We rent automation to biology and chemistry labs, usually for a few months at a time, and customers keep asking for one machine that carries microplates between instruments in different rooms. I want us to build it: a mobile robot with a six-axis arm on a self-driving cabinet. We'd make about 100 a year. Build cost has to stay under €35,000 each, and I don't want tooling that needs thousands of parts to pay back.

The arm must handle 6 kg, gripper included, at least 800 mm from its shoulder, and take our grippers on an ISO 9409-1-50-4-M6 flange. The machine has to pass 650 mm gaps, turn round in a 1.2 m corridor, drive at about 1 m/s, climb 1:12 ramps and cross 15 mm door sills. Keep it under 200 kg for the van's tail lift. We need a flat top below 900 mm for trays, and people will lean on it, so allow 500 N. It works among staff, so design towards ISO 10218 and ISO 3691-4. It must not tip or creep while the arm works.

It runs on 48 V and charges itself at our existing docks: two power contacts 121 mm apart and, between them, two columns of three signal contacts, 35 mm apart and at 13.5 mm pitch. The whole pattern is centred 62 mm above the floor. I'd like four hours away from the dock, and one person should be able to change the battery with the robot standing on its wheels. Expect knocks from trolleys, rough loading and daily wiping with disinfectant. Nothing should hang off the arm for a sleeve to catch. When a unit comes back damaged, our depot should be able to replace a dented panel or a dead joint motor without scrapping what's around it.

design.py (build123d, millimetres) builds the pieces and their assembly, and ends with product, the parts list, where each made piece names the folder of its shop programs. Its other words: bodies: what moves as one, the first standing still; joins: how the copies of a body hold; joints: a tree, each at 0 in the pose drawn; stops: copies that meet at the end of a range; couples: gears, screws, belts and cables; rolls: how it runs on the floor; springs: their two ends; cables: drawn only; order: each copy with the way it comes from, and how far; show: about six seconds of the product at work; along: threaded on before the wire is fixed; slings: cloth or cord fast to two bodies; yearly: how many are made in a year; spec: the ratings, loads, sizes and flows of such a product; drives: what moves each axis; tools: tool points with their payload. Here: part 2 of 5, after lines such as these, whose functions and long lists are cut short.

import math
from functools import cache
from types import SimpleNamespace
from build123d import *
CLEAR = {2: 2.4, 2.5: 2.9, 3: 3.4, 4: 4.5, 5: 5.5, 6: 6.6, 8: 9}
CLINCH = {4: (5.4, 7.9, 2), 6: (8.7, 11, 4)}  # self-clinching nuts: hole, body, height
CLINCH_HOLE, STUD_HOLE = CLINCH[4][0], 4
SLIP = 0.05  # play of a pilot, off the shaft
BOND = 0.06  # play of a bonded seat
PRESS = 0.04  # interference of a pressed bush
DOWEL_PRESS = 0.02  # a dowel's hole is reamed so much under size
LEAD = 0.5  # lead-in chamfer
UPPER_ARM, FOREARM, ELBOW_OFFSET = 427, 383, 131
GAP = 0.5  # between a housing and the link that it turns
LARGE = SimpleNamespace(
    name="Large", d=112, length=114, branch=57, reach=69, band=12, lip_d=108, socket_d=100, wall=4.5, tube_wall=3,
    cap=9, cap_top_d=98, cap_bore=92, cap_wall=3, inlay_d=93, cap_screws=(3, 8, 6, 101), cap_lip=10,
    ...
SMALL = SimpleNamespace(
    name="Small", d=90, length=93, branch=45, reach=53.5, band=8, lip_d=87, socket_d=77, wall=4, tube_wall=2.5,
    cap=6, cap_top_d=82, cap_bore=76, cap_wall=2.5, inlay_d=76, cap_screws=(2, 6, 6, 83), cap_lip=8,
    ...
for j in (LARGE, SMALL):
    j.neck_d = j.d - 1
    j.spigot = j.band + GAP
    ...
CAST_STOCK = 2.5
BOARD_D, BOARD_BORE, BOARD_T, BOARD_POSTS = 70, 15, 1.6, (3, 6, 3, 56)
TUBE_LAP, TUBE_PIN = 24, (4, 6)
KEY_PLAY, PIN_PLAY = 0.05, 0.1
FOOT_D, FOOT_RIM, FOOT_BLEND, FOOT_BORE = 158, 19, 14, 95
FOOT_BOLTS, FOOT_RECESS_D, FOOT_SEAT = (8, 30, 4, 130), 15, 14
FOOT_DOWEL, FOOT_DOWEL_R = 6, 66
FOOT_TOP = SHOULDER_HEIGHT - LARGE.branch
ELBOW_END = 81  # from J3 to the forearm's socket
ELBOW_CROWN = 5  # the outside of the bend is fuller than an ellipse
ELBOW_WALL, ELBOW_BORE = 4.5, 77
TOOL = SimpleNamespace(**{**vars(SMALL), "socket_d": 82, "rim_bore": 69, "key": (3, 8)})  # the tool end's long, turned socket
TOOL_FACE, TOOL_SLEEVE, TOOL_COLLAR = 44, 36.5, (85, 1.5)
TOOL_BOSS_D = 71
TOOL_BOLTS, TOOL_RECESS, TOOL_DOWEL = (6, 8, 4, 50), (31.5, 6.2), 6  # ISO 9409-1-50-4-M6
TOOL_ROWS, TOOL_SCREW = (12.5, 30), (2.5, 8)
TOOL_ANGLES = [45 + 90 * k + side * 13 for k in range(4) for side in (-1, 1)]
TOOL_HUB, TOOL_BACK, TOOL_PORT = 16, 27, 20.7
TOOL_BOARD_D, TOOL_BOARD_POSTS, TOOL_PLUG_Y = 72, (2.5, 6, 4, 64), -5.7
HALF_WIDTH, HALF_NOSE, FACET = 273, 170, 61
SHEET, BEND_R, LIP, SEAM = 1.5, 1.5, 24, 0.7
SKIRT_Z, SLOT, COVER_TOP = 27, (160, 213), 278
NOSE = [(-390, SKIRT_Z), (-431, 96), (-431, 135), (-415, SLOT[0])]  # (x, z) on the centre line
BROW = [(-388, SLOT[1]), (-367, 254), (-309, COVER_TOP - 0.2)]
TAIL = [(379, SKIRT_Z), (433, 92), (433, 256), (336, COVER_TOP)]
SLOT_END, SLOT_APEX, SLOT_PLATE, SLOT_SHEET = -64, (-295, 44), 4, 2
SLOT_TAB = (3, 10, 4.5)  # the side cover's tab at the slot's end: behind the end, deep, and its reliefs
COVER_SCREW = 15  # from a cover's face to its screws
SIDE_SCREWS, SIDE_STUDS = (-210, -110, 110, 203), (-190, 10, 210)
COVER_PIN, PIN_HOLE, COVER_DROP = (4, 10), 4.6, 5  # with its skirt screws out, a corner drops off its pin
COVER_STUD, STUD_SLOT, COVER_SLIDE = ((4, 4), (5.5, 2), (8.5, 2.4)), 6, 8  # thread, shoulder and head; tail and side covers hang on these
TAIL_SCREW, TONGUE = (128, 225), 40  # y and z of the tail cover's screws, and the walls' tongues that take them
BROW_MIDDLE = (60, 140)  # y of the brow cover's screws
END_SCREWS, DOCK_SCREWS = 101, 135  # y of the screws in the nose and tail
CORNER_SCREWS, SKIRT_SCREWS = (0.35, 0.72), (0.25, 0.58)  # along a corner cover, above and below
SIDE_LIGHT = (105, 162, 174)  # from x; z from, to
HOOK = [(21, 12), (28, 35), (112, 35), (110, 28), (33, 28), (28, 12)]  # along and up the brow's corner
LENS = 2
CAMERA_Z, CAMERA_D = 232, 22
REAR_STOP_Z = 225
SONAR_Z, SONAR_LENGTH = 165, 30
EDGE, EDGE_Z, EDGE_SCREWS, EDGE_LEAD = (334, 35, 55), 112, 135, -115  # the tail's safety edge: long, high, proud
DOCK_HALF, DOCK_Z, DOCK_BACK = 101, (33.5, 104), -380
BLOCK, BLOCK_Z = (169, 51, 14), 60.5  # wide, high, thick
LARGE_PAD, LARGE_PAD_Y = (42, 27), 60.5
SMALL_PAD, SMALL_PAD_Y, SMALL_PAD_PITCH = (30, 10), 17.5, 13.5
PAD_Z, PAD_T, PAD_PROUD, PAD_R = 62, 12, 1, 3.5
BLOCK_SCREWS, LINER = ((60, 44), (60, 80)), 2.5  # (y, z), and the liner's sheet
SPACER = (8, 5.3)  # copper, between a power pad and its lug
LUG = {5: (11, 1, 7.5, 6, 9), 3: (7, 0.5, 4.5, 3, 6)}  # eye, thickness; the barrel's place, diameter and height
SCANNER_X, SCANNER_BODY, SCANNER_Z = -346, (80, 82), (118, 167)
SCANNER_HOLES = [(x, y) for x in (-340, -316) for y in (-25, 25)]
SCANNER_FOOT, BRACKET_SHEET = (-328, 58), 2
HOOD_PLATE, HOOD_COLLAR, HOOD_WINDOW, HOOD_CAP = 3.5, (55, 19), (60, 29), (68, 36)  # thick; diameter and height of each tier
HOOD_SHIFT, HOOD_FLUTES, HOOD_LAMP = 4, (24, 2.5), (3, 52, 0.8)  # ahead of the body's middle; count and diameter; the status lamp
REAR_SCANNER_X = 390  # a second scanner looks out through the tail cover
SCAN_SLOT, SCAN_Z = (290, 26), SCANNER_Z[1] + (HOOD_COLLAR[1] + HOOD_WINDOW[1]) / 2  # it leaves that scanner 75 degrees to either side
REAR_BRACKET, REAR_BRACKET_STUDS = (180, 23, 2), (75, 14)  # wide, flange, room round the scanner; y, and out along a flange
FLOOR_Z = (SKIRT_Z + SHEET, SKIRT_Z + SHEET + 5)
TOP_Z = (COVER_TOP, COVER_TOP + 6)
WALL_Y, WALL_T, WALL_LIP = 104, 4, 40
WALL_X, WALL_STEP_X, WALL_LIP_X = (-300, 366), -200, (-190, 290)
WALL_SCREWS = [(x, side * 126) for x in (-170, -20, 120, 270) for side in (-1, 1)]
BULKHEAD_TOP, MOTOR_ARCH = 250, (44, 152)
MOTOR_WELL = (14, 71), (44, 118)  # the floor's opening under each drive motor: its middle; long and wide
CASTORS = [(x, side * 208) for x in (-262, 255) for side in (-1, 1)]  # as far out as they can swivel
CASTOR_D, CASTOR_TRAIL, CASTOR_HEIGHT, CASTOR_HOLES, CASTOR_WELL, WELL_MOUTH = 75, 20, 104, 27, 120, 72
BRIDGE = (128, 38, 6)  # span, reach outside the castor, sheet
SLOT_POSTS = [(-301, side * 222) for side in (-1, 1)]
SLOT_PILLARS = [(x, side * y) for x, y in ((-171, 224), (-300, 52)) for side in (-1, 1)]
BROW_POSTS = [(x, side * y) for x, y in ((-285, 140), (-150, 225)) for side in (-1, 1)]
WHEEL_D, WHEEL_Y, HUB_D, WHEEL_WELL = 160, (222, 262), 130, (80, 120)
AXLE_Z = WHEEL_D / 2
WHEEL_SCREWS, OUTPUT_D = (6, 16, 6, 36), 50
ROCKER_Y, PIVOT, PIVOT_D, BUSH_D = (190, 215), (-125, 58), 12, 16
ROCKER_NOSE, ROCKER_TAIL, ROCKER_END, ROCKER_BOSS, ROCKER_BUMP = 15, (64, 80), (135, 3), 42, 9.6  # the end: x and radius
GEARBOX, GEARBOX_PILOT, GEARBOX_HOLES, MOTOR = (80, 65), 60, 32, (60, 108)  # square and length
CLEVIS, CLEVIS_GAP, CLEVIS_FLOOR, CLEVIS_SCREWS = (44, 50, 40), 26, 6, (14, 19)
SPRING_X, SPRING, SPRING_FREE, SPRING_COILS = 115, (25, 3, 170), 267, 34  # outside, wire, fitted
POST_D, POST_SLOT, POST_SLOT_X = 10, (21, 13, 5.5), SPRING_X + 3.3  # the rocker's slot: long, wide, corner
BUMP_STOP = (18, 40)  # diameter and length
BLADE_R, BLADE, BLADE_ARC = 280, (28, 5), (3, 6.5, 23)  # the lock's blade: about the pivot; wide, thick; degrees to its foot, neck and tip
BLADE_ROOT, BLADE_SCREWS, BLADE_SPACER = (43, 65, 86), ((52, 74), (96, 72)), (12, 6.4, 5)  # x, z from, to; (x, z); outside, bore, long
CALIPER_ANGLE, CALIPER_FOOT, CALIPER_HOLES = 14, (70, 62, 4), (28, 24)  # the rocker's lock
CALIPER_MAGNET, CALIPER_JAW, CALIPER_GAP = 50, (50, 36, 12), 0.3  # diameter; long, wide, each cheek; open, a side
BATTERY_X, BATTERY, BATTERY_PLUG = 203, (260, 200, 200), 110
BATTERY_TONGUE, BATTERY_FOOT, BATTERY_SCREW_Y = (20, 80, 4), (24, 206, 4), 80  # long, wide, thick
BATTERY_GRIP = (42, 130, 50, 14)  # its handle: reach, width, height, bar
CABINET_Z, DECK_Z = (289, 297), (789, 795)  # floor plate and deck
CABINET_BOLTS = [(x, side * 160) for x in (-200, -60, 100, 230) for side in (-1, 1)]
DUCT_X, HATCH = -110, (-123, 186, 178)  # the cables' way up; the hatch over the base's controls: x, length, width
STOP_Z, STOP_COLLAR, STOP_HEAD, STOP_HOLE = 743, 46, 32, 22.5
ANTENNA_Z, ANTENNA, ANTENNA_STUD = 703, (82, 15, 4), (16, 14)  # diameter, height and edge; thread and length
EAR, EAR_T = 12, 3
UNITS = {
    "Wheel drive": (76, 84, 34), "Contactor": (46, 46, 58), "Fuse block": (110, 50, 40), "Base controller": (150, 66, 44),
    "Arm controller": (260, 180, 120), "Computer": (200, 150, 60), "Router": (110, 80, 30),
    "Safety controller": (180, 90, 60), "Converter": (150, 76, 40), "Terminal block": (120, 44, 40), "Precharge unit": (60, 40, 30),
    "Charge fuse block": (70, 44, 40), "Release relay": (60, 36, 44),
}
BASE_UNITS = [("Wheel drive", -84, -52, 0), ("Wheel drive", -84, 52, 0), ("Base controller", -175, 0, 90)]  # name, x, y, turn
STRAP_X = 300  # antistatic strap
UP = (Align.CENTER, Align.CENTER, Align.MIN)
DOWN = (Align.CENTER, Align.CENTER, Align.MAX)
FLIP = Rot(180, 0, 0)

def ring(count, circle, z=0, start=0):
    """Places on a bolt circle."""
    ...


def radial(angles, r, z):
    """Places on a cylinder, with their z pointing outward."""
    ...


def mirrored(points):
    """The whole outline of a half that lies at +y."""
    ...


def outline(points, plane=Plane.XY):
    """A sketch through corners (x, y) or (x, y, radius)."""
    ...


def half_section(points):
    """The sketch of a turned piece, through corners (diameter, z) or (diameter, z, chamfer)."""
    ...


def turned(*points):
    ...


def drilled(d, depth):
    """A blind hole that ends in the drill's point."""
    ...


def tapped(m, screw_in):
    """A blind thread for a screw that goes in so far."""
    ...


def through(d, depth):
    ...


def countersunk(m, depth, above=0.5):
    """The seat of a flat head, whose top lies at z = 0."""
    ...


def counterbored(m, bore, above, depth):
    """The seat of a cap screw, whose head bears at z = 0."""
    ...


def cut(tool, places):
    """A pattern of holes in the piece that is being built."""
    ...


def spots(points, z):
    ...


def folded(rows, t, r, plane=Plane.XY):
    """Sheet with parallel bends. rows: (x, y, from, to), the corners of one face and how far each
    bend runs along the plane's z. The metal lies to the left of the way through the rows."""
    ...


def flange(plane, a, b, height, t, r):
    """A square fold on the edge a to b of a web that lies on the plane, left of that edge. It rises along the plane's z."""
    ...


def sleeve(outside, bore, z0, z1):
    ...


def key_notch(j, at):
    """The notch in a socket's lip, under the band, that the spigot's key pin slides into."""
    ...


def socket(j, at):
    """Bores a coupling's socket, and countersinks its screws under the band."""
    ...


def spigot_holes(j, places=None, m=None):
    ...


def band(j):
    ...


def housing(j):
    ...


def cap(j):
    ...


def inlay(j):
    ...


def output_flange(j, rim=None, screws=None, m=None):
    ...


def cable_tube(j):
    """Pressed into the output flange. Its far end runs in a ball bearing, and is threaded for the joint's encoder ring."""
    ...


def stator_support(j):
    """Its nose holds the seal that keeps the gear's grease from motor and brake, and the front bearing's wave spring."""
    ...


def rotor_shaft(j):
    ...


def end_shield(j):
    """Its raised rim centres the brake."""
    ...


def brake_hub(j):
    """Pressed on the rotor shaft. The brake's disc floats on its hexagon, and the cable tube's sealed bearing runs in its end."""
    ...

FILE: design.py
# ---------------------------------------------------------------- Arm: foot, tubes, elbow and tool end


def foot_dowels():
    return [Pos(side * FOOT_DOWEL_R, 0, 0) for side in (-1, 1)]


def make_foot():
    j, (m, _, count, circle) = LARGE, FOOT_BOLTS
    neck, top = FOOT_TOP - j.spigot, FOOT_TOP - GAP
    with BuildPart() as part:
        revolve(outline([
            (FOOT_BORE / 2 + 7, 0), (FOOT_D / 2 - LEAD, 0), (FOOT_D / 2, LEAD), (FOOT_D / 2, FOOT_RIM, FOOT_BLEND), (j.d / 2, neck), (j.lip_d / 2, neck),
            (j.lip_d / 2, top), (FOOT_BORE / 2, top), (FOOT_BORE / 2, neck - 8), (FOOT_BORE / 2 + 7, neck - 20)], Plane.XZ), Axis.Z)
        socket(j, Pos(0, 0, FOOT_TOP))
        cut(counterbored(m, FOOT_RECESS_D, FOOT_TOP, FOOT_SEAT), ring(count, circle, FOOT_SEAT, 45))
        cut(drilled(FOOT_DOWEL + PIN_PLAY, 10), [p * FLIP for p in foot_dowels()])
    return part.part


def tube_length(j):
    return UPPER_ARM - 2 * (j.reach + GAP) if j is LARGE else FOREARM - ELBOW_END - j.reach - 2 * GAP


def tube_seat(j):
    return j.d - 2 * j.tube_wall + 2


def tube_ends(j):
    """The frames of a tube's two spigots."""
    return [Pos(), Pos(0, 0, tube_length(j)) * (FLIP if j is LARGE else Rot(0, 180, 0))]


def tube_pin(j, r):
    """A flush dowel through tube and adapter, which sets the two ends' keys in line."""
    return radial([j.tube_pin_angle], r, TUBE_LAP / 2)[0]


def arm_tube(j):
    length, bore, seat = tube_length(j), j.d - 2 * j.tube_wall, tube_seat(j)
    with BuildPart() as part:
        revolve(half_section([
            (seat, 0, LEAD), (j.d, 0, 0.4), (j.d, length, 0.4), (seat, length, LEAD), (seat, length - TUBE_LAP),
            (bore, length - TUBE_LAP), (bore, TUBE_LAP), (seat, TUBE_LAP)]), Axis.Z)
        cut(through(TUBE_PIN[0], j.tube_wall), [end * tube_pin(j, j.d / 2) for end in tube_ends(j)])
    return part.part


def tube_adapter(j):
    """Bonded into a tube's end; its spigot is that of an output flange."""
    seat = tube_seat(j) - 2 * BOND
    with BuildPart() as part:
        revolve(half_section([
            (j.rim_bore, -j.spigot, LEAD), (j.socket_d - SLIP, -j.spigot, LEAD), (j.socket_d - SLIP, 0), (seat, 0, 0.3), (seat, TUBE_LAP, LEAD),
            (seat - 7, TUBE_LAP, LEAD), (seat - 7, 8), (j.rim_bore, 0)]), Axis.Z)
        spigot_holes(j)
        cut(through(TUBE_PIN[0] - DOWEL_PRESS, TUBE_PIN[1] + 2), [tube_pin(j, j.d / 2)])
    return part.part


# The elbow's origin lies where the forearm's axis crosses J3; x points to J3's output, z along the forearm.
ELBOW_IN = Plane((ELBOW_OFFSET - LARGE.branch, 0, 0), (0, 0, 1), (1, 0, 0)).location
ELBOW_OUT = Pos(0, 0, ELBOW_END + GAP)


@cache
def elbow_body(hollow=False):
    """Round sections that fan through a quarter turn about the inside of the bend."""
    x0, z0 = ELBOW_OFFSET - LARGE.branch - LARGE.spigot, ELBOW_END - SMALL.band
    ends = (LARGE.neck_d - LARGE.socket_d) / 2 + CAST_STOCK, (SMALL.neck_d - ELBOW_BORE) / 2
    sections = []
    for k in range(10):
        a = math.radians(10 * k)
        inner, outer = (1 / math.hypot(math.cos(a) / (z0 + side * LARGE.neck_d / 2), math.sin(a) / (x0 + side * SMALL.neck_d / 2)) for side in (-1, 1))
        outer += ELBOW_CROWN * math.sin(2 * a) ** 2
        wall = ELBOW_WALL + (ends[k > 4] - ELBOW_WALL) * math.cos(2 * a) ** 4
        way, normal = Vector(-math.sin(a), 0, -math.cos(a)), Vector(-math.cos(a), 0, math.sin(a))
        with BuildSketch(Plane(Vector(x0, 0, z0) + way * (inner + outer) / 2, way * -1, normal)) as section:
            Circle((outer - inner) / 2 - wall * hollow)
        sections.append(section.sketch)
    with BuildPart() as part:
        loft(sections)
    return part.part


def make_elbow():
    """The forearm's tube is bonded and pinned on its long spigot, so that no screw carries J3's torque there."""
    seat, root = tube_seat(SMALL) - 2 * BOND, -SMALL.spigot
    with BuildPart() as part:
        add(elbow_body())
        add(elbow_body(True), mode=Mode.SUBTRACT)
        add(ELBOW_IN * sleeve(LARGE.lip_d, LARGE.socket_d - 1, -LARGE.spigot, -GAP))
        socket(LARGE, ELBOW_IN)
        add(ELBOW_OUT * turned((ELBOW_BORE, root), (seat, root), (seat, TUBE_LAP, LEAD), (ELBOW_BORE, TUBE_LAP)))
        cut(through(TUBE_PIN[0] - DOWEL_PRESS, TUBE_PIN[1] + 2), [ELBOW_OUT * tube_pin(SMALL, SMALL.d / 2)])
    return part.part


def tool_screws(row):
    return radial(TOOL_ANGLES, SMALL.neck_d / 2 - 0.1, -TOOL_ROWS[row])


def make_tool_hub():
    return output_flange(TOOL, TOOL_HUB, tool_screws(0), TOOL_SCREW[0])


def make_tool_sleeve():
    j = TOOL
    with BuildPart() as part:
        revolve(half_section([
            (j.socket_d, -GAP, LEAD), (j.lip_d, -GAP), (j.lip_d, -j.spigot), (j.neck_d, -j.spigot), (j.neck_d, -TOOL_SLEEVE, 1), (j.socket_d, -TOOL_SLEEVE, LEAD),
            (j.socket_d, -TOOL_BACK + 0.2), (j.socket_d - 4, -TOOL_BACK + 0.2), (j.socket_d - 4, -TOOL_HUB), (j.socket_d, -TOOL_HUB)]), Axis.Z)
        cut(countersunk(TOOL_SCREW[0], 4.5), tool_screws(0) + tool_screws(1))
        cut(through(8, 8), radial([180], j.neck_d / 2, -TOOL_PORT))
        key_notch(j, Pos())
    return part.part


def make_tool_flange():
    j, (collar_d, collar), (recess_d, recess), (m, depth, count, circle) = TOOL, TOOL_COLLAR, TOOL_RECESS, TOOL_BOLTS
    with BuildPart() as part:
        revolve(half_section([
            (0, recess - TOOL_FACE), (recess_d, recess - TOOL_FACE), (recess_d, -TOOL_FACE, 1), (TOOL_BOSS_D, -TOOL_FACE, 1), (TOOL_BOSS_D, -TOOL_SLEEVE - collar),
            (collar_d, -TOOL_SLEEVE - collar, LEAD), (collar_d, -TOOL_SLEEVE), (j.socket_d - SLIP, -TOOL_SLEEVE), (j.socket_d - SLIP, -TOOL_BACK, LEAD),
            (57, -TOOL_BACK, LEAD), (57, -TOOL_BACK - 3), (0, -TOOL_BACK - 3)]), Axis.Z)
        cut(tapped(m, depth - 1.5), [p * FLIP for p in ring(count, circle, -TOOL_FACE, 45)])
        cut(drilled(TOOL_DOWEL, recess + 0.8), [Pos(circle / 2, 0, -TOOL_FACE) * FLIP])
        cut(tapped(TOOL_SCREW[0], TOOL_SCREW[1]), tool_screws(1))
        m, length, count, circle = TOOL_BOARD_POSTS
        cut(tapped(m, length - BOARD_T), ring(count, circle, -TOOL_BACK))
    return part.part


def make_tool_board():
    with BuildPart() as part:
        with BuildSketch():
            Circle(TOOL_BOARD_D / 2)
            with Locations(*ring(*TOOL_BOARD_POSTS[2:])):
                Circle(1.35, mode=Mode.SUBTRACT)
        extrude(amount=BOARD_T)
    return part.part


def make_tool_socket():
    with BuildPart() as part:
        revolve(half_section([(0, -5.5), (8, -5.5), (8, 0), (11, 0), (11, 2.5, LEAD), (8, 2.5), (8, 7, LEAD), (5.5, 7), (5.5, 2), (0, 2)]), Axis.Z)
    return part.part


def make_large_housing():
    return housing(LARGE)


def make_small_housing():
    return housing(SMALL)


def make_large_cap():
    return cap(LARGE)


def make_small_cap():
    return cap(SMALL)


def make_large_inlay():
    return inlay(LARGE)


def make_small_inlay():
    return inlay(SMALL)


def make_large_band():
    return band(LARGE)


def make_small_band():
    return band(SMALL)


def make_large_output_flange():
    return output_flange(LARGE)


def make_small_output_flange():
    return output_flange(SMALL)


def make_large_cable_tube():
    return cable_tube(LARGE)


def make_small_cable_tube():
    return cable_tube(SMALL)


def make_large_stator_support():
    return stator_support(LARGE)


def make_small_stator_support():
    return stator_support(SMALL)


def make_large_rotor_shaft():
    return rotor_shaft(LARGE)


def make_small_rotor_shaft():
    return rotor_shaft(SMALL)


def make_large_brake_hub():
    return brake_hub(LARGE)


def make_small_brake_hub():
    return brake_hub(SMALL)


def make_large_end_shield():
    return end_shield(LARGE)


def make_small_end_shield():
    return end_shield(SMALL)


def make_large_tube_adapter():
    return tube_adapter(LARGE)


def make_small_tube_adapter():
    return tube_adapter(SMALL)


def make_upper_arm_tube():
    return arm_tube(LARGE)


def make_forearm_tube():
    return arm_tube(SMALL)


# ---------------------------------------------------------------- Base: covers


def inward(profile):
    return 1 if profile[0][0] < 0 else -1


def cover_plane(profile, corner):
    across = Vector(inward(profile) * FACET * corner, HALF_WIDTH - HALF_NOSE).normalized()
    return Plane((0, 0, 0), (across.Y, -across.X, 0), across * -1)


def cover(profile, corner, top_lip=True):
    """A middle or right corner cover that follows the profile, with a fixing lip below and above."""
    way, plane, rows = inward(profile), cover_plane(profile, corner), []
    for x, z in profile:
        ends = ((x + way * FACET, HALF_WIDTH), (x, HALF_NOSE)) if corner else ((x, HALF_NOSE), (x, -HALF_NOSE))
        a, b = (plane.to_local_coords(Vector(*end, z)) for end in ends)
        sharp = corner and (x, z) == BROW[0]
        rows.append((a.X, z, a.Z + SEAM * (1 + 2.6 * corner), b.Z - SEAM * (1 + 0.8 * corner + 2 * sharp)))
    lips = [(x + way * LIP, z, a + 17 * corner, b - 17 * corner) for x, z, a, b in (rows[0], rows[-1])]
    return folded([lips[0], *rows, *lips[1 : 1 + top_lip]][::-way], SHEET, BEND_R, plane)


def middle_spots(profile, row, y=END_SCREWS):
    return [(profile[row][0] + inward(profile) * COVER_SCREW, side * y) for side in (-1, 1)]


def corner_spots(profile, row, sides=(1,)):
    way, normal, shares = inward(profile), cover_plane(profile, True).x_dir, SKIRT_SCREWS if profile[row][1] == SKIRT_Z else CORNER_SCREWS
    points = [Vector(profile[row][0] + way * FACET * f, HALF_NOSE + (HALF_WIDTH - HALF_NOSE) * f) + normal * way * COVER_SCREW for f in shares]
    return [(p.X, side * p.Y) for side in sides for p in points]


def side_spots(xs, sides=(1,)):
    return [(x, side * (HALF_WIDTH - COVER_SCREW)) for side in sides for x in xs]


def facet(profile, row, corner):
    """The outer face of a cover between two rows: x across, y up the slope, z outward."""
    (x0, z0), (x1, z1), way = profile[row], profile[row + 1], inward(profile)
    across = Vector(way * FACET * corner, HALF_WIDTH - HALF_NOSE).normalized()
    normal = across.cross(Vector(x1 - x0, 0, z1 - z0)).normalized() * -way
    return Plane((x0, HALF_NOSE * corner, z0), across * -way, normal)


def left(part):
    with BuildPart() as other:
        add(mirror(part, Plane.XZ, mode=Mode.PRIVATE))
    return other.part


def left_of(place):
    """The place on the left that answers to one on the right."""
    plane = Plane(place)
    o, x, z = plane.origin, plane.x_dir, plane.z_dir
    return Plane((o.X, -o.Y, o.Z), (-x.X, x.Y, -x.Z), (z.X, -z.Y, z.Z)).location


def make_nose_cover():
    (x0, z0), (x1, z1) = NOSE[:2]
    sill = Vector(x0 + (x1 - x0) * (DOCK_Z[0] - z0) / (z1 - z0), DOCK_Z[0])
    square = Vector(z1 - z0, x0 - x1).normalized() * 4
    window = [sill - square, sill + square, Vector(DOCK_BACK, DOCK_Z[1]), Vector(x1 - 9, DOCK_Z[1]), Vector(x1 - 9, z1 - 9)]
    with BuildPart() as part:
        add(cover(NOSE, False))
        extrude(outline([(p.X, p.Y) for p in window], Plane.XZ), amount=DOCK_HALF, both=True, mode=Mode.SUBTRACT)
        cut(through(CLEAR[4], SHEET), spots(middle_spots(NOSE, 0, DOCK_SCREWS), SKIRT_Z + SHEET))
        cut(through(CLINCH_HOLE, SHEET), spots(middle_spots(NOSE, -1), SLOT[0]))
    return part.part


@cache
def make_right_nose_corner():
    with BuildPart() as part:
        add(cover(NOSE, True))
        cut(through(CLEAR[4], SHEET), spots(corner_spots(NOSE, 0), SKIRT_Z + SHEET))
        cut(through(PIN_HOLE, SHEET), spots(corner_spots(NOSE, -1)[:1], SLOT[0]))
    return part.part


def on_facet(profile, row, corner, across, z):
    plane = facet(profile, row, corner)
    return plane.location * Pos(across, (z - profile[row][1]) / plane.y_dir.Z, 0)


BROW_NUTS = [p for y in BROW_MIDDLE for p in middle_spots(BROW, 0, y)]
CAMERA_AT = on_facet(BROW, 0, False, 0, CAMERA_Z)
HOOK_AT = facet(BROW, 0, True).location
REAR_STOP_AT, CORNER_SONAR_AT = (on_facet(TAIL, 1, True, math.hypot(FACET, HALF_WIDTH - HALF_NOSE) / 2, z) for z in (REAR_STOP_Z, SONAR_Z))
TAIL_FACE = Plane((TAIL[1][0], 0, 0), (0, 1, 0), (1, 0, 0)).location
TAIL_SCREWS_AT, EDGE_SCREWS_AT = ([TAIL_FACE * Pos(side * y, z) for side in (-1, 1)] for y, z in (TAIL_SCREW, (EDGE_SCREWS, EDGE_Z)))
REAR_SCANNER_AT = Pos(REAR_SCANNER_X + SCANNER_X, 0, 0) * Rot(0, 0, 180)
REAR_BRACKET_Z = (SCANNER_Z[0], SCANNER_Z[1] + HOOD_CAP[1] + REAR_BRACKET[2])
REAR_STUDS_AT = [TAIL_FACE * Pos(side * REAR_BRACKET_STUDS[0], z + way * REAR_BRACKET_STUDS[1]) for z, way in zip(REAR_BRACKET_Z, (-1, 1)) for side in (-1, 1)]


def make_brow_cover():
    with BuildPart() as part:
        add(cover(BROW, False, False))
        cut(through(CLINCH_HOLE, SHEET), spots(BROW_NUTS, SLOT[1] + SHEET))
        cut(through(18.5, SHEET), [CAMERA_AT])
    return part.part


def hook(grow=0):
    with BuildSketch() as sketch:
        add(outline([(-u, v, 1.5) for u, v in HOOK]))
        if grow:
            offset(amount=grow)
    return sketch.sketch


@cache
def make_right_brow_corner():
    with BuildPart() as part:
        add(cover(BROW, True, False))
        cut(through(CLINCH_HOLE, SHEET), spots(corner_spots(BROW, 0), SLOT[1] + SHEET))
        extrude(HOOK_AT * Pos(0, 0, -SHEET) * hook(0.25), amount=SHEET, mode=Mode.SUBTRACT)
    return part.part


def make_tail_cover():
    """It slides straight on from behind, and hangs on four studs while its two screws are out."""
    with BuildPart() as part:
        add(cover(TAIL, False))
        for row, z in ((0, SKIRT_Z), (-1, COVER_TOP - SHEET)):
            with BuildSketch(Plane.XY.offset(z)):
                with Locations(*[(x + STUD_SLOT / 2 + 1, y) for x, y in middle_spots(TAIL, row)]):
                    SlotOverall(LIP, STUD_SLOT, align=(Align.MAX, Align.CENTER))
            extrude(amount=SHEET, mode=Mode.SUBTRACT)
        cut(through(CLEAR[5] + 1, SHEET), TAIL_SCREWS_AT)
        with BuildSketch(Plane(TAIL_FACE * Pos(0, SCAN_Z))):
            SlotOverall(*SCAN_SLOT)
        extrude(amount=-SHEET, mode=Mode.SUBTRACT)
        cut(through(STUD_HOLE, SHEET), REAR_STUDS_AT)
        cut(through(CLEAR[4], SHEET), EDGE_SCREWS_AT)
        cut(through(8, SHEET), [TAIL_FACE * Pos(EDGE_LEAD, EDGE_Z)])
    return part.part


def make_safety_edge():
    """A rubber switching profile on its rail; the lead leaves through a rubber spigot."""
    long, high, proud = EDGE
    with BuildPart() as part:
        extrude(outline([(-high / 2, 0), (high / 2, 0), (high / 2, proud, 12), (-high / 2, proud, 12)], Plane.YZ), amount=long / 2, both=True)
        with Locations((EDGE_LEAD, 0, 0)):
            Cylinder(3.8, 5, align=DOWN)
        cut(through(4, 6), [p * FLIP for p in ring(2, 2 * EDGE_SCREWS)])
    return part.part


def tail_corner(stop):
    with BuildPart() as part:
        add(cover(TAIL, True))
        cut(through(CLEAR[4], SHEET), spots(corner_spots(TAIL, 0), SKIRT_Z + SHEET))
        cut(through(PIN_HOLE, SHEET), spots(corner_spots(TAIL, -1)[:1], COVER_TOP))
        cut(through(18.5, SHEET), [CORNER_SONAR_AT])
        if stop:
            cut(through(STOP_HOLE, SHEET), [REAR_STOP_AT])
    return part.part


@cache
def make_right_side_cover():
    plane, fold, (light_x, light_0, light_1) = Plane.XZ.offset(-HALF_WIDTH), SHEET + BEND_R, SIDE_LIGHT
    nose, brow, tail = ([(x + inward(p) * FACET, z) for x, z in p] for p in (NOSE, BROW, TAIL))
    low = [(nose[0][0] + 3, SKIRT_Z + fold), (tail[0][0] - 3, SKIRT_Z + fold)]
    high = [(tail[-1][0] - 5, COVER_TOP - fold), (brow[-1][0] + 2, COVER_TOP - fold)]
    light = [(tail[1][0], light_0), (light_x, light_0, 2), (light_x, light_1, 2), (tail[1][0], light_1)]
    y, tip, well, (behind, deep, relief) = HALF_WIDTH - fold, HALF_WIDTH - LIP, WHEEL_WELL[0], SLOT_TAB
    end = SLOT_END + behind + fold
    with BuildPart() as part:
        extrude(outline([*low, tail[1], *light, tail[2], *high, brow[1], brow[0], (end, SLOT[1]), (end, SLOT[0]), *nose[:0:-1]], plane), amount=SHEET, dir=(0, -1, 0))
        add([flange(plane, *edge, LIP, SHEET, BEND_R) for edge in (low, high)])
        add(flange(plane, (end, SLOT[1] - relief), (end, SLOT[0] + relief), deep, SHEET, BEND_R))
        # The lips' ends clear the corner covers, and the lower lip clears the wheel and the castors
        for (x, z), way in ((low[0], 1), (low[1], -1), (high[0], -1)):
            extrude(outline([(x, y - 1), (x, tip), (x + way * 18, tip)], Plane.XY.offset(z)), amount=fold, both=True, mode=Mode.SUBTRACT)
        extrude(outline([(-well, tip), (-well, y - 5, 3), (well, y - 5, 3), (well, tip)], Plane.XY.offset(SKIRT_Z)), amount=fold, both=True, mode=Mode.SUBTRACT)
        cut(through(CLEAR[4], SHEET), spots(side_spots(SIDE_SCREWS), SKIRT_Z + SHEET))
        cut(through(CASTOR_WELL, SHEET), spots(CASTORS[1::2], SKIRT_Z + SHEET))
        # It goes on from the side and slides forward onto its studs
        with BuildSketch(Plane.XY.offset(COVER_TOP)):
            for x, stud_y in side_spots(SIDE_STUDS):
                with Locations((x - COVER_SLIDE / 2, stud_y)):
                    SlotCenterToCenter(COVER_SLIDE, STUD_SLOT)
                with Locations((x - COVER_SLIDE, stud_y)):
                    Rectangle(STUD_SLOT, LIP, align=(Align.CENTER, Align.MAX))
        extrude(amount=-SHEET, mode=Mode.SUBTRACT)
    return part.part


def make_left_nose_corner():
    return left(make_right_nose_corner())


def make_left_brow_corner():
    return left(make_right_brow_corner())


def make_right_tail_corner():
    return tail_corner(False)


def make_left_tail_corner():
    return left(tail_corner(True))


def make_left_side_cover():
    return left(make_right_side_cover())


def make_hook_lens():
    with BuildPart() as part:
        extrude(hook(), amount=LENS / 2, both=True)
    return part.part


SIDE_LENS = (TAIL[1][0] - FACET - SIDE_LIGHT[0] - 0.5, SIDE_LIGHT[2] - SIDE_LIGHT[1] - 0.5)


def make_side_lens():
    with BuildPart() as part:
        with BuildSketch():
            RectangleRounded(*SIDE_LENS, 2)
        extrude(amount=LENS)
    return part.part


def light_bar(length, width):
    with BuildPart() as part:
        Box(length, width, 4, align=DOWN)
        chamfer(part.faces().sort_by(Axis.Z)[0].edges(), 1)
    return part.part


# ---------------------------------------------------------------- Base: scanner slot and charging block

BOTH = (-1, 1)
SLOT_BACK = [(SLOT_END - 1, HALF_WIDTH - 17), (SLOT_APEX[0] + 14, SLOT_APEX[1] - 4, 10)]
BROW_SCREWS = BROW_NUTS + corner_spots(BROW, 0, BOTH)
NOSE_SKIRT = middle_spots(NOSE, 0, DOCK_SCREWS) + corner_spots(NOSE, 0, BOTH)
REAR_SKIRT = corner_spots(TAIL, 0, BOTH) + side_spots(SIDE_SCREWS, BOTH)
TOP_PINS = corner_spots(TAIL, -1, BOTH)[::2]
TOP_STUDS, FLOOR_STUDS = middle_spots(TAIL, -1) + side_spots(SIDE_STUDS, BOTH), middle_spots(TAIL, 0)
NOSE_PINS = corner_spots(NOSE, -1, BOTH)[::2]
SLOT_SCREWS = middle_spots(NOSE, -1) + SLOT_POSTS + SLOT_PILLARS
LINER_SCREWS = [(DOCK_BACK + 17, side * 85) for side in BOTH]
SCANNER_FEET = [(SCANNER_FOOT[0], side * SCANNER_FOOT[1]) for side in BOTH]

def slot_outline(x, side):
    run = FACET * (side - HALF_NOSE) / (HALF_WIDTH - HALF_NOSE)
    return outline(mirrored([(x, HALF_NOSE), (x + run, side), (SLOT_END - 1, side), *SLOT_BACK]))


def make_slot_floor():
    top = SLOT[0] + SLOT_PLATE
    with BuildPart() as part:
        with BuildSketch(Plane.XY.offset(SLOT[0])):
            add(slot_outline(NOSE[-1][0], HALF_WIDTH))
            with Locations((SCANNER_X, 0)):
                RectangleRounded(SCANNER_BODY[0] + 3, SCANNER_BODY[1] + 3, 5, mode=Mode.SUBTRACT)
        extrude(amount=SLOT_PLATE)
        cut(countersunk(4, SLOT_PLATE), spots(SLOT_SCREWS, top))
        cut(through(COVER_PIN[0] - DOWEL_PRESS, SLOT_PLATE), spots(NOSE_PINS, top))
    return part.part


def make_slot_wall():
    x, y = SLOT_APEX
    end = HALF_WIDTH - 2.5
    with BuildPart() as part:
        add(folded([(*p, SLOT[0] + SLOT_PLATE, SLOT[1] - SLOT_PLATE) for p in mirrored([(x + end - y, end), (x, y)])], SLOT_SHEET, 3))
    return part.part


def make_slot_ceiling():
    z = SLOT[1] - SLOT_PLATE
    with BuildPart() as part:
        with BuildSketch(Plane.XY.offset(z)):
            add(slot_outline(BROW[0][0], HALF_WIDTH - SHEET - 0.5))
        extrude(amount=SLOT_PLATE)
        cut(countersunk(4, SLOT_PLATE), [p * FLIP for p in spots(BROW_SCREWS, z)])
        cut(through(4, SLOT_PLATE), spots(BROW_POSTS, SLOT[1]))
    return part.part


def make_scanner_bracket():
    x, leg, foot, z0, z1 = SCANNER_FOOT[0], SCANNER_BODY[1] / 2 + BRACKET_SHEET, SCANNER_FOOT[1] + 10, FLOOR_Z[1] + BRACKET_SHEET, SCANNER_Z[0]
    rows = [(foot, z0), (leg, z0), (leg, z1), (-leg, z1), (-leg, z0), (-foot, z0)]
    with BuildPart() as part:
        add(folded([(*p, x - 22, x + 22) for p in rows], BRACKET_SHEET, BRACKET_SHEET, Plane.YZ))
        cut(through(CLEAR[4], BRACKET_SHEET), spots(SCANNER_HOLES, z1) + spots(SCANNER_FEET, z0))
    return part.part


def make_rear_scanner_bracket():
    """It bridges the tail cover's slot, and stands dark behind the scanner."""
    (wide, lip, room), (z0, z1), face = REAR_BRACKET, REAR_BRACKET_Z, TAIL[1][0] - SHEET
    back = REAR_SCANNER_X - SCANNER_BODY[0] / 2 - room
    rows = [(face, z0 - lip), (face, z0), (back, z0), (back, z1), (face, z1), (face, z1 + lip)]
    with BuildPart() as part:
        add(folded([(*p, -wide / 2, wide / 2) for p in rows], BRACKET_SHEET, BRACKET_SHEET, Plane.XZ))
        cut(through(CLEAR[4], BRACKET_SHEET), [REAR_SCANNER_AT * p for p in spots(SCANNER_HOLES, SCANNER_Z[0])])
        cut(through(CLEAR[4] + 0.5, SHEET + BRACKET_SHEET), REAR_STUDS_AT)
    return part.part


def make_scanner():
    with BuildPart() as part:
        with BuildSketch(Plane.XY.offset(SCANNER_Z[0])):
            with Locations((SCANNER_X, 0)):
                RectangleRounded(*SCANNER_BODY, 4)
        extrude(amount=SCANNER_Z[1] - SCANNER_Z[0])
        cut(through(4, 8), [p * FLIP for p in spots(SCANNER_HOLES, SCANNER_Z[0])])
    return part.part


def make_scanner_hood():
    z, (long, wide), (collar_d, collar), (cap_d, high), (flutes, flute_d) = SCANNER_Z[1], SCANNER_BODY, HOOD_COLLAR, HOOD_CAP, HOOD_FLUTES
    axis, top = Pos(SCANNER_X - HOOD_SHIFT, 0, z), z + HOOD_PLATE
    corners = spots([(SCANNER_X + a * (long / 2 - 8), b * (wide / 2 - 8)) for a in BOTH for b in BOTH], top)
    with BuildPart() as part:
        with BuildSketch(Plane.XY.offset(z)):
            with Locations((SCANNER_X, 0)):
                RectangleRounded(long - 3, wide - 3, 5)
        extrude(amount=HOOD_PLATE)
        add(axis * turned(
            (0, HOOD_PLATE), (collar_d + 4, HOOD_PLATE), (collar_d, HOOD_PLATE + 2), HOOD_COLLAR, (collar_d - 3, collar), HOOD_WINDOW,
            (cap_d, HOOD_WINDOW[1] + 1), (cap_d, high, 1.5), (0, high)))
        cut(through(flute_d, collar - HOOD_PLATE - 2), [axis * p for p in ring(flutes, collar_d + flute_d - 1, collar)])
        with Locations((SCANNER_X - long / 2 + 3.5, 0, top)):
            Box(*HOOD_LAMP, align=UP)
        cut(sleeve(6.5, 5.5, -2, 0), corners)  # round its four screw heads
        with BuildSketch(*corners):
            RegularPolygon(1.25, 6, major_radius=False)
        extrude(amount=-1.5, mode=Mode.SUBTRACT)
    return part.part


# The charging block's frame lies in its face, with z toward the dock.
BLOCK_AT = Plane((DOCK_BACK - BLOCK[2], 0, 0), (0, -1, 0), (-1, 0, 0)).location
LARGE_PADS = [(side * LARGE_PAD_Y, PAD_Z) for side in BOTH]
SMALL_PADS = [(side * SMALL_PAD_Y, PAD_Z + row * SMALL_PAD_PITCH) for side in BOTH for row in (-1, 0, 1)]
BLOCK_HOLES = [(side * y, z) for y, z in BLOCK_SCREWS for side in BOTH]


def make_dock_liner():
    plane, fold, (z0, z1) = Plane(BLOCK_AT * Pos(0, 0, -BLOCK[2] - LINER)), 2 * LINER, DOCK_Z
    half, low, high, reach = DOCK_HALF - LINER, z0 + fold, z1 - LINER, DOCK_BACK + LINER - NOSE[1][0] - SHEET - 0.5
    back = Plane(plane.origin + plane.z_dir * LINER, plane.x_dir * -1, plane.z_dir * -1)
    with BuildPart() as part:
        with BuildSketch(plane):
            with Locations((0, (low + high) / 2)):
                Rectangle(2 * half, high - low)
            with Locations(*[(side * half, z) for side in BOTH for z in (low, high)]):
                Rectangle(4, 4, mode=Mode.SUBTRACT)
            with Locations(*LARGE_PADS):
                Circle(11.5, mode=Mode.SUBTRACT)
            with Locations((0, PAD_Z)):
                RectangleRounded(56, 36, 4, mode=Mode.SUBTRACT)
            with Locations(*BLOCK_HOLES):
                Circle(CLEAR[3] / 2, mode=Mode.SUBTRACT)
        extrude(amount=LINER)
        add(flange(plane, (half, low + 2), (half, high - 2), reach, LINER, LINER))
        add(flange(plane, (-half, high - 2), (-half, low + 2), reach, LINER, LINER))
        add(flange(plane, (half - 2, high), (2 - half, high), reach, LINER, LINER))
        add(flange(back, (2 - half, low), (half - 2, low), LIP, LINER, LINER))
        # The cheeks follow the nose's slope
        slope = [(x + 2.3, z) for x, z in NOSE[:2]]
        extrude(outline([*slope, (slope[1][0] - 9, slope[1][1]), (slope[1][0] - 9, slope[0][1])], Plane.XZ), amount=HALF_NOSE, both=True, mode=Mode.SUBTRACT)
        cut(through(CLEAR[4], LINER), spots(LINER_SCREWS, z0 + LINER))
    return part.part


def make_charging_block():
    wide, high, thick = BLOCK
    with BuildPart() as part:
        with BuildSketch():
            with Locations((0, BLOCK_Z)):
                RectangleRounded(wide, high, 3)
        extrude(amount=-thick)
        with BuildSketch():
            for size, places in ((LARGE_PAD, LARGE_PADS), (SMALL_PAD, SMALL_PADS)):
                with Locations(*places):
                    RectangleRounded(size[0] + 0.2, size[1] + 0.2, PAD_R + 0.1)
        extrude(amount=PAD_PROUD - PAD_T, mode=Mode.SUBTRACT)
        cut(through(SPACER[0] + 0.2, thick), spots(LARGE_PADS, 0))
        cut(through(CLEAR[3], thick), spots(SMALL_PADS, 0))
        cut(tapped(3, 10 - LINER), [p * FLIP for p in spots(BLOCK_HOLES, -thick)])
    return part.part


def pad(size, m, screw_in):
    with BuildPart() as part:
        with BuildSketch():
            RectangleRounded(*size, PAD_R)
        extrude(amount=PAD_T)
        cut(tapped(m, screw_in), [FLIP])  # terminal screw
    return part.part


def make_power_pad():
    return pad(LARGE_PAD, 5, 6)


def make_signal_pad():
    return pad(SMALL_PAD, 3, 5)


def cable_lug(m):
    eye, thick, offset_x, barrel, high = LUG[m]
    with BuildPart() as part:
        with BuildSketch():
            Circle(eye / 2)
            Circle(m / 2 + 0.15, mode=Mode.SUBTRACT)
        extrude(amount=thick)
        with Locations((offset_x, 0, 0)):
            Cylinder(barrel / 2, high, align=UP)
    return part.part


# ---------------------------------------------------------------- Base: chassis

ROCKER_MID = sum(ROCKER_Y) / 2
CLEVIS_HOLES = [(a * CLEVIS_SCREWS[0], b * CLEVIS_SCREWS[1]) for a in BOTH for b in BOTH]
CASTOR_BOLTS = [(a * CASTOR_HOLES, b * CASTOR_HOLES) for a in BOTH for b in BOTH]
BATTERY_HOLES = [((BATTERY[0] + BATTERY_FOOT[0]) / 2, side * BATTERY_SCREW_Y) for side in BOTH]
BATTERY_BOLTS = [(BATTERY_X + x, y) for x, y in BATTERY_HOLES]
CALIPER_BOLTS = [(a * CALIPER_HOLES[0], b * CALIPER_HOLES[1]) for a in BOTH for b in BOTH]


def about_pivot(r, angle):
    """(x, z) on a circle about the rocker's pivot."""
    return Vector(PIVOT) + Vector(r, 0).rotate(Axis.Z, angle)


def caliper_place(side):
    """On a wall's outer face, in line with the middle of the blade; z points outward."""
    x, z, _ = about_pivot(BLADE_R, CALIPER_ANGLE)
    return Pos(x, side * (WALL_Y + WALL_T), z) * Rot(-90 * side, 0, 0)


def ears(name, place=Location()):
    return [place * Pos(side * (UNITS[name][0] + EAR) / 2, 0, 0) for side in BOTH]


def unit_places(units, frame):
    return [(name, frame * Pos(x, y, 0) * Rot(0, 0, turn)) for name, x, y, turn in units]


def make_floor_plate():
    (z0, z1), (well_x, well_y), inset = FLOOR_Z, WHEEL_WELL, 5
    front, rear, side = NOSE[0][0] + inset - 1, TAIL[0][0] - inset + 1, HALF_WIDTH - inset
    edge = [(front, HALF_NOSE - 2), (front + FACET - 2, side), (-well_x, side), (-well_x, well_y, 8), (well_x, well_y, 8), (well_x, side), (rear - FACET + 2, side), (rear, HALF_NOSE - 2)]
    with BuildPart() as part:
        with BuildSketch(Plane.XY.offset(z0)):
            add(outline(mirrored(edge)))
            with Locations(*CASTORS):
                Circle(CASTOR_WELL / 2 + 1, mode=Mode.SUBTRACT)
            with Locations(*[(x, math.copysign(HALF_WIDTH, y)) for x, y in CASTORS]):
                Rectangle(WELL_MOUTH, CASTOR_WELL / 2, mode=Mode.SUBTRACT)
            with Locations(*[(MOTOR_WELL[0][0], hand * MOTOR_WELL[0][1]) for hand in BOTH]):
                RectangleRounded(*MOTOR_WELL[1], 6, mode=Mode.SUBTRACT)
        extrude(amount=z1 - z0)
        unit_screws = [p for name, at in unit_places(BASE_UNITS, Pos(0, 0, z1)) for p in ears(name, at)]
        cut(through(4, z1 - z0), spots([*NOSE_SKIRT, *REAR_SKIRT, *FLOOR_STUDS, *LINER_SCREWS, *SCANNER_FEET, (STRAP_X, 0)], z1) + unit_screws)
        cut(through(CLEAR[4], z1 - z0), spots(SLOT_PILLARS, z1))
        cut(through(6, z1 - z0), spots(BATTERY_BOLTS, z1))
        cut(through(CLEAR[6], z1 - z0), spots([(PIVOT[0] + x, s * ROCKER_MID + y) for s in BOTH for x, y in CLEVIS_HOLES], z1))
        cut(through(CLEAR[5], z1 - z0), spots([(SPRING_X, s * ROCKER_MID) for s in BOTH], z1))
    return part.part


@cache
def make_left_wall():
    plane, z0, top, (arch, arch_top) = Plane.XZ.offset(WALL_Y), FLOOR_Z[1], COVER_TOP - 2 * WALL_T, MOTOR_ARCH
    lip = [(WALL_LIP_X[1], top), (WALL_LIP_X[0], top)]
    tongue = [(TAIL[1][0] - SHEET - 2 * WALL_T, TAIL_SCREW[1] + side * TONGUE / 2) for side in BOTH]
    with BuildPart() as part:
        with BuildSketch(plane):
            add(outline([
                (WALL_X[0], z0), (-arch, z0), (-arch, arch_top, 12), (arch, arch_top, 12), (arch, z0), (WALL_X[1], z0),
                (WALL_X[1], tongue[0][1], 10), *tongue, (WALL_X[1], tongue[1][1]), *lip,
                (WALL_STEP_X, BULKHEAD_TOP), (WALL_STEP_X, SLOT[0], 10), (WALL_X[0], SLOT[0])]))
            with Locations((-120, 195), (270, 165)):
                RectangleRounded(100, 90, 20, mode=Mode.SUBTRACT)
        extrude(amount=WALL_T)
        add([flange(plane, *edge, WALL_LIP, WALL_T, WALL_T) for edge in (lip, tongue)])
        cut(through(5, SHEET + WALL_T), TAIL_SCREWS_AT[:1])
        cut(through(5, WALL_T), [caliper_place(-1) * p for p in spots(CALIPER_BOLTS, 0)])
        cut(through(CLINCH[6][0], WALL_T), spots([p for p in WALL_SCREWS if p[1] < 0], COVER_TOP))
    return part.part


def make_right_wall():
    return left(make_left_wall())


def make_bulkhead():
    high = BULKHEAD_TOP - FLOOR_Z[1]
    with BuildPart() as part:
        with BuildSketch(Plane.YZ):
            Rectangle(2 * WALL_Y, high, align=(Align.CENTER, Align.MIN))
            with Locations((0, high / 2)):
                RectangleRounded(2 * WALL_Y - 60, high - 70, 20, mode=Mode.SUBTRACT)
            Rectangle(BATTERY_TONGUE[1] + 1, 2 * (BATTERY_TONGUE[2] + 0.5), mode=Mode.SUBTRACT)  # centres the battery's tongue and holds it down
        extrude(amount=WALL_T)
    return part.part


def make_castor_bridge():
    """Its inner edge is welded to the wall."""
    span, outer, t = BRIDGE
    x, top, post, inner = span / 2 + t, CASTOR_HEIGHT + t, Vector(SLOT_POSTS[1]) - Vector(CASTORS[1]), CASTORS[1][1] - WALL_Y - WALL_T
    with BuildPart() as part:
        add(folded([(*p, -outer, inner) for p in ((x, FLOOR_Z[1]), (x, top), (-x, top), (-x, FLOOR_Z[1]))], t, t, Plane.XZ))
        cut(through(6, t), spots(CASTOR_BOLTS, top))
        cut(through(4, t), spots([(side * post.X, post.Y) for side in BOTH], top))
    return part.part


def top_outline(inset):
    front, rear = BROW[-1][0] - 3 + inset, TAIL[-1][0] - 2 - inset
    nose, side = HALF_NOSE - 1 - inset / 4, HALF_WIDTH - 1 - inset
    run = FACET * (side - nose) / (HALF_WIDTH - HALF_NOSE)
    return outline(mirrored([(front, nose, 3), (front + run, side, 3), (rear - run, side, 3), (rear, nose, 3)]))


def make_top_plate():
    z0, z1 = TOP_Z
    with BuildPart() as part:
        with BuildSketch(Plane.XY.offset(z0)):
            add(top_outline(0))
            with Locations((DUCT_X, 0), (BATTERY_X - 45, 0)):
                RectangleRounded(220, 2 * WALL_Y - 30, 20, mode=Mode.SUBTRACT)
        extrude(amount=z1 - z0)
        cut(countersunk(6, z1 - z0), spots(WALL_SCREWS, z1))
        cut(countersunk(4, z1 - z0), spots(BROW_POSTS, z1))
        cut(through(COVER_PIN[0] - DOWEL_PRESS, z1 - z0), spots(TOP_PINS, z1))
        cut(through(4, z1 - z0), spots(TOP_STUDS, z1))
        cut(through(6, z1 - z0), spots(CABINET_BOLTS, z1))
    return part.part


def make_riser():
    with BuildPart() as part:
        with BuildSketch(Plane.XY.offset(TOP_Z[1])):
            add(top_outline(22))
            RectangleRounded(540, 290, 20, mode=Mode.SUBTRACT)
            with Locations(*CABINET_BOLTS):
                Circle(CLEAR[6] / 2, mode=Mode.SUBTRACT)
        extrude(amount=CABINET_Z[0] - TOP_Z[1])
    return part.part


# ---------------------------------------------------------------- Base: wheels and suspension

ROCKER_T = ROCKER_Y[1] - ROCKER_Y[0]
GEARBOX_BOLTS = [(a * GEARBOX_HOLES, b * GEARBOX_HOLES) for a in BOTH for b in BOTH]
SPRING_TOP = ROCKER_TAIL[1] + SPRING[2]
BUMP = math.radians(ROCKER_BUMP)
BUMP_Z = PIVOT[1] + (ROCKER_TAIL[1] - PIVOT[1]) / math.cos(BUMP) + (SPRING_X + BUMP_STOP[0] / 2 - PIVOT[0]) * math.tan(BUMP)
BLADE_Y = ROCKER_Y[0] - BLADE_SPACER[2] - BLADE[1] / 2
HUB_WEB, HUB_PILOT = 8, 20


def rocker_outline():
    (x, z), (low, high), (tail, tip), boss = PIVOT, ROCKER_TAIL, ROCKER_END, ROCKER_BOSS
    nose, under, over = x - ROCKER_NOSE, z - ROCKER_NOSE, z + ROCKER_NOSE
    return outline([
        (nose, under, 14), (-boss - 16, under, 10), (-boss, AXLE_Z - boss, 10), (boss, AXLE_Z - boss, 10), (boss + 30, low, 12), (tail, low, tip), (tail, high, tip),
        (SPRING_X - 22, high, 12), (boss, AXLE_Z + 14, 12), (boss, AXLE_Z + boss, 10), (-boss, AXLE_Z + boss, 10), (-boss, AXLE_Z + 14, 12),
        (x + 14, over, 12), (nose, over, 14)])


def make_rocker():
    """Lies flat: y is the robot's height."""
    with BuildPart() as part:
        with BuildSketch():
            add(rocker_outline())
            with Locations((0, AXLE_Z)):
                Circle(GEARBOX_PILOT / 2, mode=Mode.SUBTRACT)
                with Locations(*GEARBOX_BOLTS):
                    Circle(CLEAR[6] / 2, mode=Mode.SUBTRACT)
            with Locations(PIVOT):
                Circle(BUSH_D / 2, mode=Mode.SUBTRACT)
            with Locations(*BLADE_SCREWS):
                Circle(CLEAR[6] / 2, mode=Mode.SUBTRACT)
        extrude(amount=ROCKER_T / 2, both=True)
        with BuildSketch(Plane.XZ.offset(-ROCKER_TAIL[1])):
            with Locations((POST_SLOT_X, 0)):
                RectangleRounded(*POST_SLOT)
        extrude(amount=ROCKER_TAIL[1] - ROCKER_TAIL[0], mode=Mode.SUBTRACT)
    return part.part


def make_lock_blade():
    """A sector of a brake disc about the rocker's pivot. It lies flat, like the rocker."""
    (wide, thick), (foot, neck, tip), (root, low, high) = BLADE, BLADE_ARC, BLADE_ROOT
    inner, outer = BLADE_R - wide / 2, BLADE_R + wide / 2
    with BuildPart() as part:
        with BuildSketch() as sketch:
            with BuildLine():
                CenterArc(PIVOT, outer, foot, tip - foot)
                Line(about_pivot(outer, tip), about_pivot(inner, tip))
                CenterArc(PIVOT, inner, neck, tip - neck)
                Polyline(about_pivot(inner, neck), (root, high), (root, low), (SPRING_X, low), about_pivot(outer, foot))
            make_face()
            fillet(sketch.vertices(), 3)
        extrude(amount=thick / 2, both=True)
        cut(through(6, thick), spots(BLADE_SCREWS, thick / 2))
    return part.part


def make_rocker_lock():
    """Springs shut it on the blade, and its magnet opens it."""
    (long, wide, cheek), (blade, thick), middle = CALIPER_JAW, BLADE, BLADE_Y - WALL_Y - WALL_T
    with BuildPart() as part:
        with BuildSketch():
            RectangleRounded(*CALIPER_FOOT[:2], 6)
            with Locations(*CALIPER_BOLTS):
                Circle(CLEAR[5] / 2, mode=Mode.SUBTRACT)
        extrude(amount=CALIPER_FOOT[2])
        Cylinder(CALIPER_MAGNET / 2, middle - thick / 2 - cheek, align=UP)
        with Locations((-blade / 2, 0, middle)):
            Box(long, wide, thick + 2 * cheek, align=(Align.MIN, Align.CENTER, Align.CENTER))
            Box(long - cheek, wide, thick + 2 * CALIPER_GAP, align=(Align.MIN, Align.CENTER, Align.CENTER), mode=Mode.SUBTRACT)
    return part.part


def make_pivot_block():
    long, wide, high = CLEVIS
    with BuildPart() as part:
        Box(long, wide, high, align=UP)
        with Locations((0, 0, CLEVIS_FLOOR)):
            Box(long, CLEVIS_GAP, high, align=UP, mode=Mode.SUBTRACT)
        cut(through(PIVOT_D, wide), [Pos(0, -wide / 2, PIVOT[1] - FLOOR_Z[1]) * Rot(90, 0, 0)])
        cut(tapped(6, 16 - 5), [p * FLIP for p in spots(CLEVIS_HOLES, 0)])
    return part.part


def make_pivot_pin():
    d, half = PIVOT_D - 0.04, CLEVIS[1] / 2
    groove = [(d, -half - 0.2), (9, -half - 0.2), (9, -half - 1.35), (d, -half - 1.35)]  # DIN 6799 9
    with BuildPart() as part:
        revolve(half_section([(0, half + 3), (15.5, half + 3, LEAD), (15.5, half), (d, half), *groove, (d, -half - 4.5, 1), (0, -half - 4.5)]), Axis.Z)
    return part.part


def make_pivot_bush():
    half, bore = CLEVIS_GAP / 2 - 0.15, PIVOT_D + 0.04
    with BuildPart() as part:
        revolve(half_section([(bore, -half, 0.3), (BUSH_D + PRESS, -half, LEAD), (BUSH_D + PRESS, half, LEAD), (bore, half, 0.3)]), Axis.Z)
    return part.part


def make_e_clip():
    with BuildPart() as part:
        with BuildSketch():
            Circle(18.5 / 2)
            Circle(9 / 2, mode=Mode.SUBTRACT)
            Rectangle(10, 7.6, align=(Align.MIN, Align.CENTER), mode=Mode.SUBTRACT)
        extrude(amount=1.1)
    return part.part


def floor_post(top, m, screw_in):
    high = top - FLOOR_Z[1]
    with BuildPart() as part:
        revolve(half_section([(0, 0), (POST_D, 0, LEAD), (POST_D, high, LEAD), (0, high)]), Axis.Z)
        cut(tapped(m, screw_in), [FLIP, Pos(0, 0, high)])
    return part.part


def make_spring_post():
    return floor_post(SPRING_TOP, 5, 11)


def make_slot_pillar():
    return floor_post(SLOT[0], 4, 7)


def make_spring_cap():
    """Its sleeve guides the spring and backs the rocker's buffer."""
    guide, reach = BUMP_STOP[0], SPRING_TOP - BUMP_Z - BUMP_STOP[1]
    with BuildPart() as part:
        revolve(half_section([(CLEAR[5], 5), (SPRING[0] + 3, 5, LEAD), (SPRING[0] + 3, 0, 0.3), (guide, 0), (guide, -reach, LEAD), (POST_D + 0.2, -reach), (POST_D + 0.2, 0), (CLEAR[5], 0)]), Axis.Z)
    return part.part


def make_rocker_buffer():
    d, long = BUMP_STOP
    return sleeve(d, POST_D - 0.2, 0, long)


def make_rocker_spring():
    return sleeve(SPRING[0], SPRING[0] - 2 * SPRING[1], 0, SPRING[2])  # the room that its coils take as fitted


# The gearmotor's frame lies in the rocker's inner face, with z outward along the axle.
HUB_Z = WHEEL_Y[0] - ROCKER_Y[0]
GEARBOX_JOURNAL = [(0, 4), (OUTPUT_D + 4, 4), (OUTPUT_D + 4, 14), (OUTPUT_D, 14)]


def make_gearmotor():
    with BuildPart() as part:
        for (side, long), z in ((GEARBOX, 0), (MOTOR, -GEARBOX[1])):
            with BuildSketch(Plane.XY.offset(z)):
                RectangleRounded(side, side, 5)
            extrude(amount=-long)
        add(turned((0, 0), (GEARBOX_PILOT - 0.03, 0), (GEARBOX_PILOT - 0.03, ROCKER_T, 1), (0, ROCKER_T)))
        cut(turned((0, 3.9), (OUTPUT_D + 4.2, 3.9), (OUTPUT_D + 4.2, 14.1), (OUTPUT_D + 0.1, 14.1), (OUTPUT_D + 0.1, ROCKER_T), (0, ROCKER_T)), [Pos()])
        cut(through(6, 13), spots(GEARBOX_BOLTS, 0))
    return part.part


def make_gearmotor_output():
    m, length, count, circle = WHEEL_SCREWS
    with BuildPart() as part:
        revolve(half_section([*GEARBOX_JOURNAL, (OUTPUT_D, HUB_Z, LEAD), (HUB_PILOT - 0.03, HUB_Z), (HUB_PILOT - 0.03, HUB_Z + 4, LEAD), (0, HUB_Z + 4)]), Axis.Z)
        cut(through(m, length - HUB_WEB + 3), ring(count, circle, HUB_Z))
    return part.part


def make_wheel_hub():
    wide, (m, _, count, circle) = WHEEL_Y[1] - WHEEL_Y[0], WHEEL_SCREWS
    with BuildPart() as part:
        revolve(half_section([(HUB_PILOT, 0, LEAD), (HUB_D, 0, 1), (HUB_D, wide, 1), (HUB_D - 14, wide, 1), (HUB_D - 14, HUB_WEB), (HUB_PILOT, HUB_WEB)]), Axis.Z)
        cut(through(CLEAR[m], HUB_WEB), ring(count, circle, HUB_WEB))
    return part.part


def make_tyre():
    wide, bore = WHEEL_Y[1] - WHEEL_Y[0], (HUB_D + 2 * BOND) / 2
    with BuildPart() as part:
        revolve(outline([(bore, 0), (WHEEL_D / 2, 0, 4), (WHEEL_D / 2, wide, 4), (bore, wide)], Plane.XZ), Axis.Z)
    return part.part


def make_castor_plate():
    top = CASTOR_HEIGHT
    with BuildPart() as part:
        with BuildSketch(Plane.XY.offset(top)):
            RectangleRounded(2 * CASTOR_HOLES + 15, 2 * CASTOR_HOLES + 15, 7)
            with Locations(*CASTOR_BOLTS):
                Circle(CLEAR[6] / 2, mode=Mode.SUBTRACT)
        extrude(amount=-4)
        add(turned((0, top - 4), (14, top - 4), (14, top - 16.1), (24, top - 16.1), (24, top - 20), (0, top - 20)))
    return part.part


def make_castor_fork():
    crown, axle = CASTOR_HEIGHT - 16, CASTOR_D / 2
    leg = [(-19, crown + 4), (19, crown + 4), (CASTOR_TRAIL + 14, axle - 11, 10), (CASTOR_TRAIL - 12, axle - 11, 10)]
    with BuildPart() as part:
        add(sleeve(52, 14.1, crown, CASTOR_HEIGHT - 4))
        for y in (14, -17):
            extrude(outline(leg, Plane.XZ.offset(y)), amount=3, dir=(0, -1, 0))
        with Locations((CASTOR_TRAIL, 0, axle)):
            Cylinder(5, 40, rotation=(90, 0, 0))
    return part.part


def make_castor_wheel():
    r = CASTOR_D / 2
    with BuildPart() as part:
        revolve(outline(mirrored([(5.05, 13.9), (10, 13.9), (10, 12.5), (r, 12.5, 5)]), Plane.XZ), Axis.Z)
    return part.part


def make_battery():
    """It slides in from the tail by its handle, until its tongue lies in the bulkhead; its foot is then screwed down from above."""
    (long, wide, high), (reach, grip, grip_z, bar) = BATTERY, BATTERY_GRIP
    with BuildPart() as part:
        Box(long, wide, high, align=UP)
        fillet(part.edges().filter_by(Axis.Z), 6)
        with Locations((BATTERY_PLUG, 0, high)):
            Box(22, 90, 8, align=UP)
        tongue, root, thick = BATTERY_TONGUE
        extrude(outline(mirrored([(-long / 2 - tongue, root / 2 - 10), (-long / 2 - WALL_T, root / 2), (-long / 2, root / 2)])), amount=thick)
        chamfer(part.edges().filter_by(Axis.Y).group_by(Axis.X)[0].sort_by(Axis.Z)[-1], thick / 2)
        with BuildSketch():
            with Locations((long / 2, 0)):
                RectangleRounded(2 * BATTERY_FOOT[0], BATTERY_FOOT[1], 6)
            with Locations(*BATTERY_HOLES):
                SlotOverall(9, CLEAR[6], rotation=90, mode=Mode.SUBTRACT)
        extrude(amount=BATTERY_FOOT[2])
        with BuildSketch(Plane.XY.offset(grip_z)):
            with Locations((long / 2, 0)):
                RectangleRounded(2 * reach, grip, bar + 2)
                RectangleRounded(2 * reach - bar, grip - 2 * bar, 6, mode=Mode.SUBTRACT)
        extrude(amount=bar)
    return part.part


def make_antistatic_strap():
    with BuildPart() as part:
        extrude(outline([(-8, 0), (12, 0), (48, -FLOOR_Z[0]), (45, -FLOOR_Z[0]), (11, -2), (-8, -2)], Plane.XZ), amount=10, both=True)
        cut(through(CLEAR[4], 2), [Pos()])
    return part.part


def control_unit(name):
    long, wide, high = UNITS[name]
    with BuildPart() as part:
        Box(long, wide, high, align=UP)
        chamfer(part.edges().filter_by(Axis.X).group_by(Axis.Z)[-1], 2)
        with Locations((0, 0, high)):
            Box(long - 6, 14, 6, align=UP)  # plug sockets
            if wide > 60:
                with Locations((0, wide / 4 + 2), (0, -wide / 4 - 2)), GridLocations(long / 8, 0, 7, 1):
                    Box(long / 20, wide / 2 - 18, 3, align=DOWN, mode=Mode.SUBTRACT)
        Box(long + 2 * EAR, wide * 0.6, EAR_T, align=UP)
        cut(through(CLEAR[4], EAR_T), ears(name, Pos(0, 0, EAR_T)))
    return part.part


def panel_part(bezel, high, m, long, recess=0):
    """A bought part that a nut holds in a round hole."""
    face = [(0, high - 0.6), (recess, high - 0.6), (recess, high)] if recess else [(0, high)]
    with BuildPart() as part:
        revolve(half_section([*face, (bezel, high, min(high / 3, 2.5)), (bezel, 0), (m, 0), (m, -long, LEAD), (0, -long)]), Axis.Z)
    return part.part


def make_antenna():
    (d, high, edge), (m, long) = ANTENNA, ANTENNA_STUD
    with BuildPart() as part:
        Cylinder(d / 2, high, align=UP)
        fillet(part.edges().sort_by(Axis.Z)[-1], edge)
        add(turned((0, 0), (m, 0), (m, -long, LEAD), (0, -long)))
    return part.part
